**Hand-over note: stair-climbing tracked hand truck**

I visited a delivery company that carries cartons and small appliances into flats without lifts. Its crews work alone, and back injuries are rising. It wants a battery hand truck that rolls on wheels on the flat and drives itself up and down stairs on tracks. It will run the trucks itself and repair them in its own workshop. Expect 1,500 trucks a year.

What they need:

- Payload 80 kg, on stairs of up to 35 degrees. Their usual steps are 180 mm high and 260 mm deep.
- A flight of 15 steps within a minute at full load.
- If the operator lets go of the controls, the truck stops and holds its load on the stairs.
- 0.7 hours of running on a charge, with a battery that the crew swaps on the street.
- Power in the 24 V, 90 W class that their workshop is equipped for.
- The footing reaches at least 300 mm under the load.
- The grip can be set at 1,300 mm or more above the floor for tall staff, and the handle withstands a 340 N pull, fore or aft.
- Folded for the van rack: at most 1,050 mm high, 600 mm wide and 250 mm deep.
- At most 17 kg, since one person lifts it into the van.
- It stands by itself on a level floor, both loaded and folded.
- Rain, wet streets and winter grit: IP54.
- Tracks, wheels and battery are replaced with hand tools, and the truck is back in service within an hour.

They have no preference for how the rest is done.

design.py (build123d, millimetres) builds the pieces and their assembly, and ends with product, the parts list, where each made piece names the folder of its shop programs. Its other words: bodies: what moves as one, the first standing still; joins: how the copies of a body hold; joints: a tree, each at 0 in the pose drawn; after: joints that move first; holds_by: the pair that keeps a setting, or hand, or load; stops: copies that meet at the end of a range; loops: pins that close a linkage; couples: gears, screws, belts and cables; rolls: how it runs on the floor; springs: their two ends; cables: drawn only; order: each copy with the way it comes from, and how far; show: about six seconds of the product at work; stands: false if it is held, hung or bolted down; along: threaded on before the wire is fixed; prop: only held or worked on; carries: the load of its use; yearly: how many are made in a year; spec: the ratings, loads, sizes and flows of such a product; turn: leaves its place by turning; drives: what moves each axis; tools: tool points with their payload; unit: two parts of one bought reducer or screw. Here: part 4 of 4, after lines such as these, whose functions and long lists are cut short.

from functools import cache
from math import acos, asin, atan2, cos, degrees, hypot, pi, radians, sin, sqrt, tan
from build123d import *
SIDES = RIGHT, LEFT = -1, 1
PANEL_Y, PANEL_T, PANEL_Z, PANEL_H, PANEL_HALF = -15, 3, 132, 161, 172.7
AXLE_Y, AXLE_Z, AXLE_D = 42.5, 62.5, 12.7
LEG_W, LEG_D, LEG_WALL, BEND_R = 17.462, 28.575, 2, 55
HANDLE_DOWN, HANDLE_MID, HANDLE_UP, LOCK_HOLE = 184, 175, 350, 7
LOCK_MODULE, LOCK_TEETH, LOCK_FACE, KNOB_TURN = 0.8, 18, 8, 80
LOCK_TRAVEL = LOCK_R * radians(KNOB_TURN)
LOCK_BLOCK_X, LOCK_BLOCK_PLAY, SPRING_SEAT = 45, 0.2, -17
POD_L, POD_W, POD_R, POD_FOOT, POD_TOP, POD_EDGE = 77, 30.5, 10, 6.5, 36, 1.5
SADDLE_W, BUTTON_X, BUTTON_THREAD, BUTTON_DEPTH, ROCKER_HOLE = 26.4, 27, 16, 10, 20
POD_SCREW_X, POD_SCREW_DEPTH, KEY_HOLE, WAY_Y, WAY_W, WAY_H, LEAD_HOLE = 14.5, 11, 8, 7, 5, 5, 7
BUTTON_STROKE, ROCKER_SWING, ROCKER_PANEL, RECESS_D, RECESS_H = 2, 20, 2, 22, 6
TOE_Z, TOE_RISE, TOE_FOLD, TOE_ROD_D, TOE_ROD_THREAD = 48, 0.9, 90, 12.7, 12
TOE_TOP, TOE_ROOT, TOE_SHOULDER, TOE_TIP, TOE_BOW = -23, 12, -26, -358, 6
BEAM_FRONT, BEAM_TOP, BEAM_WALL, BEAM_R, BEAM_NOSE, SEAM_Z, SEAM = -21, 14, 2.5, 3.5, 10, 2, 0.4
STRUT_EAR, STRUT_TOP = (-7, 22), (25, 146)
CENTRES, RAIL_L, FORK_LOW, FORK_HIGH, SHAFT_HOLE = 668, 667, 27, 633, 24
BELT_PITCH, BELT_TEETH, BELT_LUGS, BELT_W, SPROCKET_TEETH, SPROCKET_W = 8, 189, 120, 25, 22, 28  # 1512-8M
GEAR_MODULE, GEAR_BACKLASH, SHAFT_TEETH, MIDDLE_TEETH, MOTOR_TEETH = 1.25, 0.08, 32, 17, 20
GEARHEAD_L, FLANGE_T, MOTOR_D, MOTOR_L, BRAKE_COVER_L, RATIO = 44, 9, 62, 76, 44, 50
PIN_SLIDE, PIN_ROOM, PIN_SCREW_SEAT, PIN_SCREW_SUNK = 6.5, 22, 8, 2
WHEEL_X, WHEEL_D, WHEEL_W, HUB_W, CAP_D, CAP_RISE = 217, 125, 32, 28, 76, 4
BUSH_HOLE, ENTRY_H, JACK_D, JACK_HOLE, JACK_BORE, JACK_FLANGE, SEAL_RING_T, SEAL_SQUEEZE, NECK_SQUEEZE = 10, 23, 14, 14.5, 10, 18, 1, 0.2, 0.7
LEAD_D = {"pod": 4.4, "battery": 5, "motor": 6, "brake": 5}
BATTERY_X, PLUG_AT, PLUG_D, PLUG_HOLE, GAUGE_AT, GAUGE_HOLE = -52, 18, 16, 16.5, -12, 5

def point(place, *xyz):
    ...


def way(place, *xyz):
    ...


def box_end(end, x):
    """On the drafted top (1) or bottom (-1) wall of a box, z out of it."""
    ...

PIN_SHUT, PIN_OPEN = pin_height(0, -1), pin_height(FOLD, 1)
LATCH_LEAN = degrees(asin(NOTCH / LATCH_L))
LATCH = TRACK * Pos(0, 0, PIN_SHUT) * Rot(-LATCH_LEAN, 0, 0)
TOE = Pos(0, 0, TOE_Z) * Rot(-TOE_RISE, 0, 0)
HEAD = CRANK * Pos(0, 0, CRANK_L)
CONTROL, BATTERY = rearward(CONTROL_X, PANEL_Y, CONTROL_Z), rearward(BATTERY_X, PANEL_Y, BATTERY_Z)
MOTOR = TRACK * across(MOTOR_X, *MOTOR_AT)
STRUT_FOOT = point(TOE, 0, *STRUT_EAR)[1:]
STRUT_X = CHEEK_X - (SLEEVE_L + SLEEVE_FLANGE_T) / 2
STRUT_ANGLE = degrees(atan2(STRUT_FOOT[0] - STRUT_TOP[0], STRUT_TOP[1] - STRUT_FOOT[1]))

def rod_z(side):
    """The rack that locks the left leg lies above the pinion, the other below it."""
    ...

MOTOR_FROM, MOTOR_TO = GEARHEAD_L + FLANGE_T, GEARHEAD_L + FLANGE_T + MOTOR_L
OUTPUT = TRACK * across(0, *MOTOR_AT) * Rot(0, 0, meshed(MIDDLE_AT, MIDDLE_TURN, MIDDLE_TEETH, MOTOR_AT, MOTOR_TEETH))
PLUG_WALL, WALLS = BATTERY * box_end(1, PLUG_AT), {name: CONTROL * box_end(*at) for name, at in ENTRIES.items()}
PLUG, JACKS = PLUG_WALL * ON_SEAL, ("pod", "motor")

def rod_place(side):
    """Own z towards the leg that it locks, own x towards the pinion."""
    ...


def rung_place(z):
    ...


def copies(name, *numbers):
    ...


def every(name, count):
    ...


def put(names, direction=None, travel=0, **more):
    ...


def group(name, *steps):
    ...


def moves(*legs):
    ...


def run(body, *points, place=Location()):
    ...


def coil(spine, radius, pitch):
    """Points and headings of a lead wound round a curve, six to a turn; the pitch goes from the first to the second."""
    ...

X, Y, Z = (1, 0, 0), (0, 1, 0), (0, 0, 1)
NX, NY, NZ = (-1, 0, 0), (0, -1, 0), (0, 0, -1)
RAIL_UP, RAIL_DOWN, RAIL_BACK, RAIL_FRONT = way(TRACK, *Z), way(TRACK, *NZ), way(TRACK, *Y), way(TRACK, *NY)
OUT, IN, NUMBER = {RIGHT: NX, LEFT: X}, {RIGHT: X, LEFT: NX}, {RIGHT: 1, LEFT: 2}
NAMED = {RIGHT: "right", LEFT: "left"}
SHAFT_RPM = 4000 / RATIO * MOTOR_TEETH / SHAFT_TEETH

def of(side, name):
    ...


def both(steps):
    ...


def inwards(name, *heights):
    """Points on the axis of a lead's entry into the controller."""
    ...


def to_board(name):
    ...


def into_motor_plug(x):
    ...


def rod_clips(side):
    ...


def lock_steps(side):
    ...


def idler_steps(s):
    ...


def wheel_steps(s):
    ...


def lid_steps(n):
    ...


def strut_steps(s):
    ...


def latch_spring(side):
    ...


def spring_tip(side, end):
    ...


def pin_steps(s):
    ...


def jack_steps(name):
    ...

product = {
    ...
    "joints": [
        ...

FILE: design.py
        *({"name": f"{NAMED[s]} rod", "type": "slide", "on": "frame", "moves": f"{NAMED[s]} rod", "at": [0, 0, rod_z(s)], "axis": IN[s], "range": [0, LOCK_TRAVEL]} for s in SIDES),
        {"name": "toe plate", "type": "hinge", "on": "frame", "moves": "toe", "at": [0, 0, TOE_Z], "axis": NX, "range": [0, TOE_FOLD], "holds_by": ["Strut tube-1", "Strut rod-1"]},
        *({"name": f"{NAMED[s]} strut swing", "type": "hinge", "on": "frame", "moves": f"{NAMED[s]} strut tube", "at": [s * STRUT_X, *STRUT_TOP], "axis": X, "range": [-1, 22]} for s in SIDES),
        *({"name": f"{NAMED[s]} strut stroke", "type": "slide", "on": f"{NAMED[s]} strut tube", "moves": f"{NAMED[s]} strut rod", "at": [s * STRUT_X, *STRUT_FOOT],
           "axis": way(Rot(STRUT_ANGLE, 0, 0), *NZ), "range": [-5, 10]} for s in SIDES),
        *({"name": f"{NAMED[s]} wheel", "type": "hinge", "on": "frame", "moves": f"{NAMED[s]} wheel", "at": [s * WHEEL_X, AXLE_Y, AXLE_Z], "axis": X} for s in SIDES),
        *({"name": f"{name} button", "type": "slide", "on": "handle", "moves": f"{name} key", "at": point(HEAD, s * BUTTON_X, 0, POD_TOP), "axis": way(HEAD, *NZ), "range": [0, BUTTON_STROKE]}
          for name, s in (("up", RIGHT), ("down", LEFT))),
        {"name": "power", "type": "hinge", "on": "handle", "moves": "rocker", "at": point(HEAD, 0, 0, POD_TOP), "axis": X, "range": [0, ROCKER_SWING]},
    ],
    "stops": [
        {"joint": "handle", "at": -HANDLE_DOWN, "between": ["Leg slider-1", "Toe rod-1"]}, {"joint": "handle", "at": HANDLE_UP, "between": ["Leg slider-2", "Handle guide-1"]},
        {"joint": "toe plate", "at": 0, "between": ["Toe stop-1", "Right upright-1"]}, {"joint": "toe plate", "at": TOE_FOLD, "between": ["Toe plate-1", "Right upright-1"]},
        {"joint": "latch.slide", "at": 0, "between": ["Latch pin-1", "Right rail-1"]}, {"joint": "latch.slide", "at": PIN_OPEN - PIN_SHUT, "between": ["Latch pin-3", "Right rail-1"]},
        {"joint": "knob", "at": 0, "between": ["Rod clip-5", "Lock block-2"]}, {"joint": "knob", "at": KNOB_TURN, "between": ["Rod clip-6", "Lock block-2"]},
    ],
    "loops": [
        {"between": ["prop", "latch"], "at": point(LATCH, 0, 0, 0), "axis": X},
        *({"between": [f"{NAMED[s]} strut rod", "toe"], "at": [s * STRUT_X, *STRUT_FOOT], "axis": X} for s in SIDES),
    ],
    "couples": [
        {"follows": "middle gear", "drive": "drive", "ratio": -SHAFT_TEETH / MIDDLE_TEETH, "between": ["Middle gear-1", "Shaft gear-1"]},
        {"follows": "gearhead", "drive": "middle gear", "ratio": -MIDDLE_TEETH / MOTOR_TEETH, "between": ["Motor gear-1", "Middle gear-1"]},
        {"follows": "rotor", "drive": "gearhead", "ratio": RATIO, "between": ["Gearhead input-1", "Gearhead output-1"], "unit": True},
        *({"follows": f"{NAMED[s]} idler", "drive": "drive", "between": [of(s, "Idler"), of(s, "Sprocket")], "belt": of(s, "Track belt")} for s in SIDES),
        *({"follows": f"{NAMED[s]} rod", "drive": "knob", "ratio": LOCK_TRAVEL / KNOB_TURN, "between": [of(s, "Lock rod"), "Lock pinion-1"]} for s in SIDES),
    ],
    "springs": [
        *({"copy": of(s, "Lock spring"), "from": ["frame", point(rod_place(s), 0, 0, -LOCK_BLOCK_X)], "to": [f"{NAMED[s]} rod", point(rod_place(s), 0, 0, SPRING_SEAT)]} for s in SIDES),
        *({"copy": latch_spring(s), "from": ["prop", spring_tip(s, 0)], "to": ["latch", spring_tip(s, 1)]} for s in SIDES),
    ],
    # 90 W at 3000 rpm is 0.287 N m and 4.9 A; through 50:1 at 90 % and 32:20 at 96 % that is 19.8 N m, and 26 N m at the 6.5 A current limit.
    # The brake holds 40 N m at the shaft, which is 25 at the gearhead.
    "drives": [{"joint": "drive", "by": ["Motor-1", "Motor rotor-1"], "rated": 19.8, "peak": 26, "speed": round(6 * SHAFT_RPM), "brake": True}],
    "tools": [{"on": "Toe plate-1", "at": point(TOE, 0, (TOE_TIP + BEAM_FRONT) / 2, TOE_TOP), "payload_kg": 80}],

    # Supply rails: 24 V from the cell pack (7 A at most) through its own 10 A fuse, the GX16 pair (14 A) and the battery lead (2 x 1 mm2, thin wall, 16 A)
    #     to J1 and the board's 7.5 A fuse, which blows first;
    #     switched 24 V (0.4 A) out to the pod's rocker and back through the coiled lead (4 x 0.3 mm2, J4); 12 V (20 mA) and 5 V (10 mA) from regulators behind the rocker.
    # Motor: the full bridge Q1 to Q4, by the motor lead (2 x 1.5 mm2, J2). It drives and brakes both ways, and a shunt under each leg limits it to 6.5 A.
    # Brake: transistor Q5, by the brake lead (4 x 0.3 mm2, J3); it closes without current.
    # Buttons: each has an input of its own, through the coiled lead, loaded by 1.5 kohm: a wet film of 20 kohm would give the processor 0.3 V.
    #     The speed ramps up and down in 0.3 s, and the brake closes at rest;
    #     0.5 s after a button is let go, bridge and brake lose their drive whatever the processor does. The rocker is the stop: it cuts gate supply and brake.
    # Sensors: two shunts, each with an amplifier (0.25 V an ampere), and the battery divider on the board, read against a 3.0 V reference;
    #     the winding's thermistor, by the brake lead, which bars a new start from 110 C and stops the drive at 130;
    #     the thermistor in the pack. There is no encoder: the speed is worked out from duty, voltage and current.
    # Going down, the bridge holds the climbing speed and feeds the pack with 2 A, or 0.018 Ah a storey with 80 kg. The pack's cells are of 3.2 Ah, and its charger
    #     stops at 4.0 V a cell (28.0 V), where it holds its 5 Ah. The guard lies at 29.2 V, within 0.2 by the reference and 0.1 % resistors: 4.2 V a cell at most.
    #     The pack's 0.2 ohm takes 0.4 V; the other 0.6 V or more are 0.55 Ah, or 30 storeys straight down from a full charge.
    #     At the guard the truck slows until the winding takes the work, and a suppressor clamps the rail if the pack is pulled.
    # The controller is closed and tested on the bench. Its three leads are plugged in outside, each locked by a screw ring, and it comes off by the four panel screws.
    "cables": [
        {"d": LEAD_D["pod"], "finish": "black rubber", "through": [
            *([*p, way(HEAD, *NZ)] for p in run("handle", (0, 0, POD_TOP - 19), (0, 0, -LEG_W), place=HEAD)),
            ["handle", [1, -39, 1014], [0, 0.25, -1]], ["handle", [3, -24, 955], [0, 0.25, -1]],
            *coil([(0, -17, 926), (7, -2, 857), (16, 17, 760), (18, 17.5, 713), (19, 18.5, 670), (22, 25, 580), (24, 28.5, 478), (27, 19.5, 400), (32, 14, 345), (45, 8, 317)], 8.5, (9.4, 6)),
            *inwards("pod", 15)]},
        {"d": 3, "finish": "red rubber", "through": [*inwards("pod", -12), *to_board("pod")]},
        *({"d": 2, "finish": "red rubber", "through": run("handle", (s * BUTTON_X, 0, POD_TOP - 20), (s * (BUTTON_X - 3), WAY_Y - 3, 12.5), (s * POD_SCREW_X, WAY_Y, 11.5), (s * 5, WAY_Y - 2, 12.5), (s * 3, 2, POD_TOP - 19), place=HEAD)} for s in SIDES),
        {"d": LEAD_D["battery"], "finish": "black rubber", "through": [
            ["frame", point(PLUG, 0, 0, 20), way(PLUG, *Z)], ["frame", point(PLUG, 0, 0, 35), way(PLUG, *Z)],
            *run("frame", (-54, 5, 369), (-15, 4, 393), (36, 2, 403), (85, 2, 392), (106, 3, 359), (94, 5, 326), (71, 8, 305)), *inwards("battery", 4, -8), *to_board("battery")]},
        {"d": 4, "finish": "red rubber", "through": [*run("frame", (32, 56, 20), (30, 64, 20), place=BATTERY), *run("frame", (0, 0, -11), place=PLUG)]},
        {"d": 2, "finish": "red rubber", "through": [*run("frame", (32, 56, 26), (20, 63.5, 28), (GAUGE_AT + 6, 66, ENTRY_H), place=BATTERY), *run("frame", (0, 0, -5), (0, 0, 0), place=BATTERY * box_end(1, GAUGE_AT))]},
        {"d": LEAD_D["motor"], "finish": "black rubber", "through": [
            ["tracks", point(MOTOR, -22, -22, MOTOR_FROM + 32), way(MOTOR, -1, -1, 0)], *run("frame", (-22, 26, 91), (1, 18, 82), (27, 11, 92)), *into_motor_plug(-3)]},
        {"d": LEAD_D["brake"], "finish": "black rubber", "through": [
            ["tracks", point(MOTOR, -22, -22, MOTOR_TO - 16), way(MOTOR, -1, -1, -1)], *run("frame", (-14, 33, 99), (-8, 15, 94), (17, 7, 98)), *into_motor_plug(3)]},
        *({"d": 3, "finish": "red rubber", "through": [*inwards("motor", -12), *to_board(name)]} for name in ("motor", "brake")),
    ],
    "order": [
        put("Panel-1"), put("Battery holder-1", Y, 30), put("Right upright-1", NX, 30), put("Crossbar-1", X, 30), put("Left upright-1", X, 30),
        put(every("Wheel bracket", 2), Y, 30), put("Axle tube-1", X, 400), put(every("Strut lug", 2), Y, 50),
        *both(lambda s: [put(of(s, "Prop boss"), IN[s], 20)]), put(every("Foot plate", 2), NZ, 20),
        group("toe plate", put("Toe plate-1"), put("Toe beam-1", Z, 30),
              *both(lambda s: [put(of(s, "Toe cheek"), OUT[s], 110), put(of(s, "Toe stop"), OUT[s], 70)]), *both(lambda s: [put(of(s, "Toe bush"), OUT[s], 20)])),
        # Each rail gets its lug, and the right one its motor plate, and is bored while it still lies alone on the mill. The cross tubes are welded with a mandrel through the bores.
        group("right rail", put("Right rail-1"), put("Motor plate-1", X, 20), put("Pivot lug-1", NX, 20)), group("left rail", put("Left rail-1"), put("Pivot lug-2", X, 20)),
        group("track frame", put("@right rail"), put(every("Cross tube", 2), X, 20), put("@left rail", X, 20), *both(lambda s: [put(of(s, "Lug bush"), IN[s], 20)]),
              put(every("Wear strip", 2), RAIL_UP, RAIL_L), put(every("Strip screw", 2), RAIL_BACK, 20),
              put(every("Sprocket", 2), RAIL_DOWN, 70), put([*every("Case dowel", 2), "Gear pin-1"], X, 30),
              group("stub shaft", put("Stub shaft-1"), put("Gear key-1", RAIL_BACK, 20), put("Shaft gear-1", NX, 90), put(["Case bearing inner-1", "Case bearing outer-1"], NX, 70)),
              put("@stub shaft", X, 90), put("Sprocket pin-1", RAIL_BACK, 50),
              put("Gear washer-1", X, 40), put("Middle gear-1", X, 40), put("Needle cage-1", X, 40), put("Needle cage-2", X, 40), put("Gear washer-2", X, 20), put("Case gasket-1", X, 80),
              group("gear case", put("Gear case-1"), put("Shaft seal-1", NX, 30)), put("@gear case", X, 70),
              # Gear and bearing are pressed on before the motor closes the gearhead's back, with the output carrier standing on a tubular anvil.
              group("gearhead", put(["Gearhead-1", "Gearhead output-1", "Gearhead input-1"]),
                    put("Motor key-1", way(OUTPUT, *X), 10), put("Motor gear-1", NX, 40), put(["Motor bearing inner-1", "Motor bearing outer-1"], NX, 10)),
              group("gearmotor", put("@gearhead"), put(["Motor-1", "Motor rotor-1", "Motor brake-1", "Brake cover-1"], X, 30)),
              put("@gearmotor", X, 70),
              *(put(copies(name, *numbers), path=moves((X, travel), (side, 60))) for name, travel in (("Motor washer", 10), ("Motor screw", 100))
                for numbers, side in (((1, 2), RAIL_FRONT), ((3, 4), RAIL_BACK))),
              put("Cross shaft-1", X, 320), put("Coupling pin-1", RAIL_BACK, 30), put("Sprocket pin-2", RAIL_BACK, 50),
              *both(lambda s: [put(of(s, "Shaft spacer"), OUT[s], 20), put([of(s, "Lug bearing inner"), of(s, "Lug bearing outer")], OUT[s], 20), put(of(s, "Shaft circlip"), OUT[s], 10)]),
              *both(idler_steps)),
        *both(lambda s: [put(of(s, "Lock block"), path=moves((IN[s], 20), (NZ, 60))), put(of(s, "Lock screw"), NZ, 20)]), *lock_steps(LEFT), *lock_steps(RIGHT),
        put("Lock pinion-1", Y, 30), put("Lock spindle-1", NY, 50), put("Lock knob-1", Y, 30), put("Knob pin-1", Z, 40),
        put("Lock cover-1", NZ, 20), put(every("Cover screw", 2), NZ, 20),
        put("@toe plate", NY, 80), put("Toe rod-1", X, 420), *both(lambda s: [put(of(s, "Toe rod washer"), OUT[s], 10), put(of(s, "Toe rod screw"), OUT[s], 20)]),
        *both(strut_steps),
        group("chassis", put("Chassis plate-1"), put(every("Standoff", 4), NY, 20), put("Control board-1", Y, 20), put(every("Board screw", 4), Y, 20)),
        group("controller", put("Controller box-1"), put("@chassis", Y, 60), *jack_steps("pod"), *jack_steps("motor"), put("Lead seal-1", way(WALLS["battery"], *Z), 20),
              *lid_steps(1), put(copies("Lid screw", 1, 2, 3, 4), Y, 20), put(["Upper band-1", "Lower band-1"], Y, 10)),
        put("@controller", Y, 30), put(every("Panel screw", 4), NY, 20),
        group("handle", put("Handle-1"), put("Grip-1", along="Handle-1"), put(every("Handle guide", 2), NZ, 520),
              put(copies("Leg slider", 2, 4), NZ, 110), put(copies("Leg slider", 1, 3), NZ, 30), put(every("Slider pin", 4), X, 30),
              # The lead's bare end is threaded through the handle and its bush before the pod is wired and potted.
              group("pod", put("Pod-1"), put([*every("Button ring", 2), "Rocker seal-1"], way(HEAD, *Z), 10),
                    *(put(names, way(HEAD, *Z), 40) for names in (["Up button-1", "Up button cap-1"], ["Down button-1", "Down button cap-1"], ["Power switch-1", "Power rocker-1"])),
                    put("Pod potting-1", in_place="poured")),
              put("@pod", way(HEAD, *Z), 30), put([*every("Pod screw", 2), "Handle bush-1"], way(HEAD, *NZ), 40)),
        put("@handle", Z, 520, aside={name: [-s * LOCK_TRAVEL, 0, 0] for s in SIDES for name in (of(s, "Lock rod"), *rod_clips(s))}),  # with the knob turned
        put(copies("Guide screw", 1, 3), NX, 10), put(copies("Guide screw", 2, 4), X, 10),
        put(every("Blanking plug", 2), NX, 10),  # their barbs stand in the upright's bore, so they follow the sliders and the guide
        group("latch", put("Latch plate-1"), put(every("Latch rung", 2), X, 20), put("Latch plate-2", X, 20)),
        group("prop", put("Prop plate-1"), put(every("Prop rung", 2), X, 20), put("Prop plate-2", X, 20), *both(lambda s: [put(f"Pivot sleeve-{NUMBER[s] + 4}", OUT[s], 10)]),
              put("@latch", RAIL_BACK, 60), *both(pin_steps)),
        put("@prop", NY, 130), *both(lambda s: [put(of(s, "Prop screw"), IN[s], 30)]),
        # The latch's pins are pushed into their rungs while the rails pass. Each screw is then started in its pin, slides it out and locks it.
        put("@track frame", Y, 120, aside={name: [-s * PIN_SLIDE, 0, 0] for s in SIDES for name in (*copies("Latch pin", NUMBER[s], NUMBER[s] + 2), of(s, "Pin washer"))}),
        put(every("Pin screw", 4), way(rung_place(0), *X), 20),
        *both(lambda s: [put(of(s, "Axle"), OUT[s], 100)]), put(every("Axle pin", 2), NZ, 70), *both(wheel_steps),
        group("battery", put("Battery box-1"), put("Socket seal-1", way(PLUG, *Z), 10), put("Battery socket-1", way(PLUG, *Z), 20), put("Socket nut-1", way(PLUG, *NZ), 12),
              put("Charge gauge-1", way(PLUG, *Z), 10), put("Cell pack-1", Y, 50), *lid_steps(2),
              put("Battery catch-1", Y, 20), put(copies("Lid screw", 5, 6, 7, 8), Y, 20), put("Dust cap-1", way(PLUG, *Z), 15)),
        put("@battery", path=moves((Z, PANEL_H + 1), (NY, 80))), put("Battery plug-1", way(PLUG, *Z), 15),
        *(put(f"{name.capitalize()} plug-1", way(WALLS[name], *Z), 12) for name in JACKS),
    ],
    "show": [
        {"move": {"knob": KNOB_TURN}, "seconds": 0.4}, {"move": {"handle": HANDLE_MID}, "seconds": 0.9}, {"move": {"knob": 0, "latch.turn": LATCH_LEAN}, "seconds": 0.4},
        {"move": {"latch.slide": PIN_OPEN - PIN_SHUT}, "seconds": 1.2}, {"move": {"latch.turn": 0, "up button": BUTTON_STROKE}, "seconds": 0.3},
        {"move": {"drive": 720, "roll": 2 * BELT_PITCH * SPROCKET_TEETH}, "seconds": 2.2, "steady": True}, {"move": {"up button": 0, "latch.turn": LATCH_LEAN}, "seconds": 0.2},
        {"move": {"latch.slide": 0}, "seconds": 0.8}, {"move": {"latch.turn": 0, "toe plate": TOE_FOLD}, "seconds": 1},
    ],
    # With its tracks shut it stands on a level floor. With the toe plate folded as well it parks leaning forwards, and tips back only 6 degrees from there.
    "stands": False,  # with its tracks open its operator holds it
    "rolls": {"along": Y, "wheels": [[f"{NAMED[s]} wheel", of(s, "Tyre")] for s in SIDES]},
    "carries": [{"on": ["Toe plate-1"], "newtons": 785}],
    "spec": {"grams": 15100, "volts": 24, "watts": 90, "run_hours": 0.7, "ip": 54,
             "loads": [{"on": "Handle-1", "newtons": 340, "way": Y, "at": point(HEAD, 0, 0, 0)}, {"joint": "drive", "newton_metres": 26}, {"joint": "knob", "newton_metres": 3}]},
}
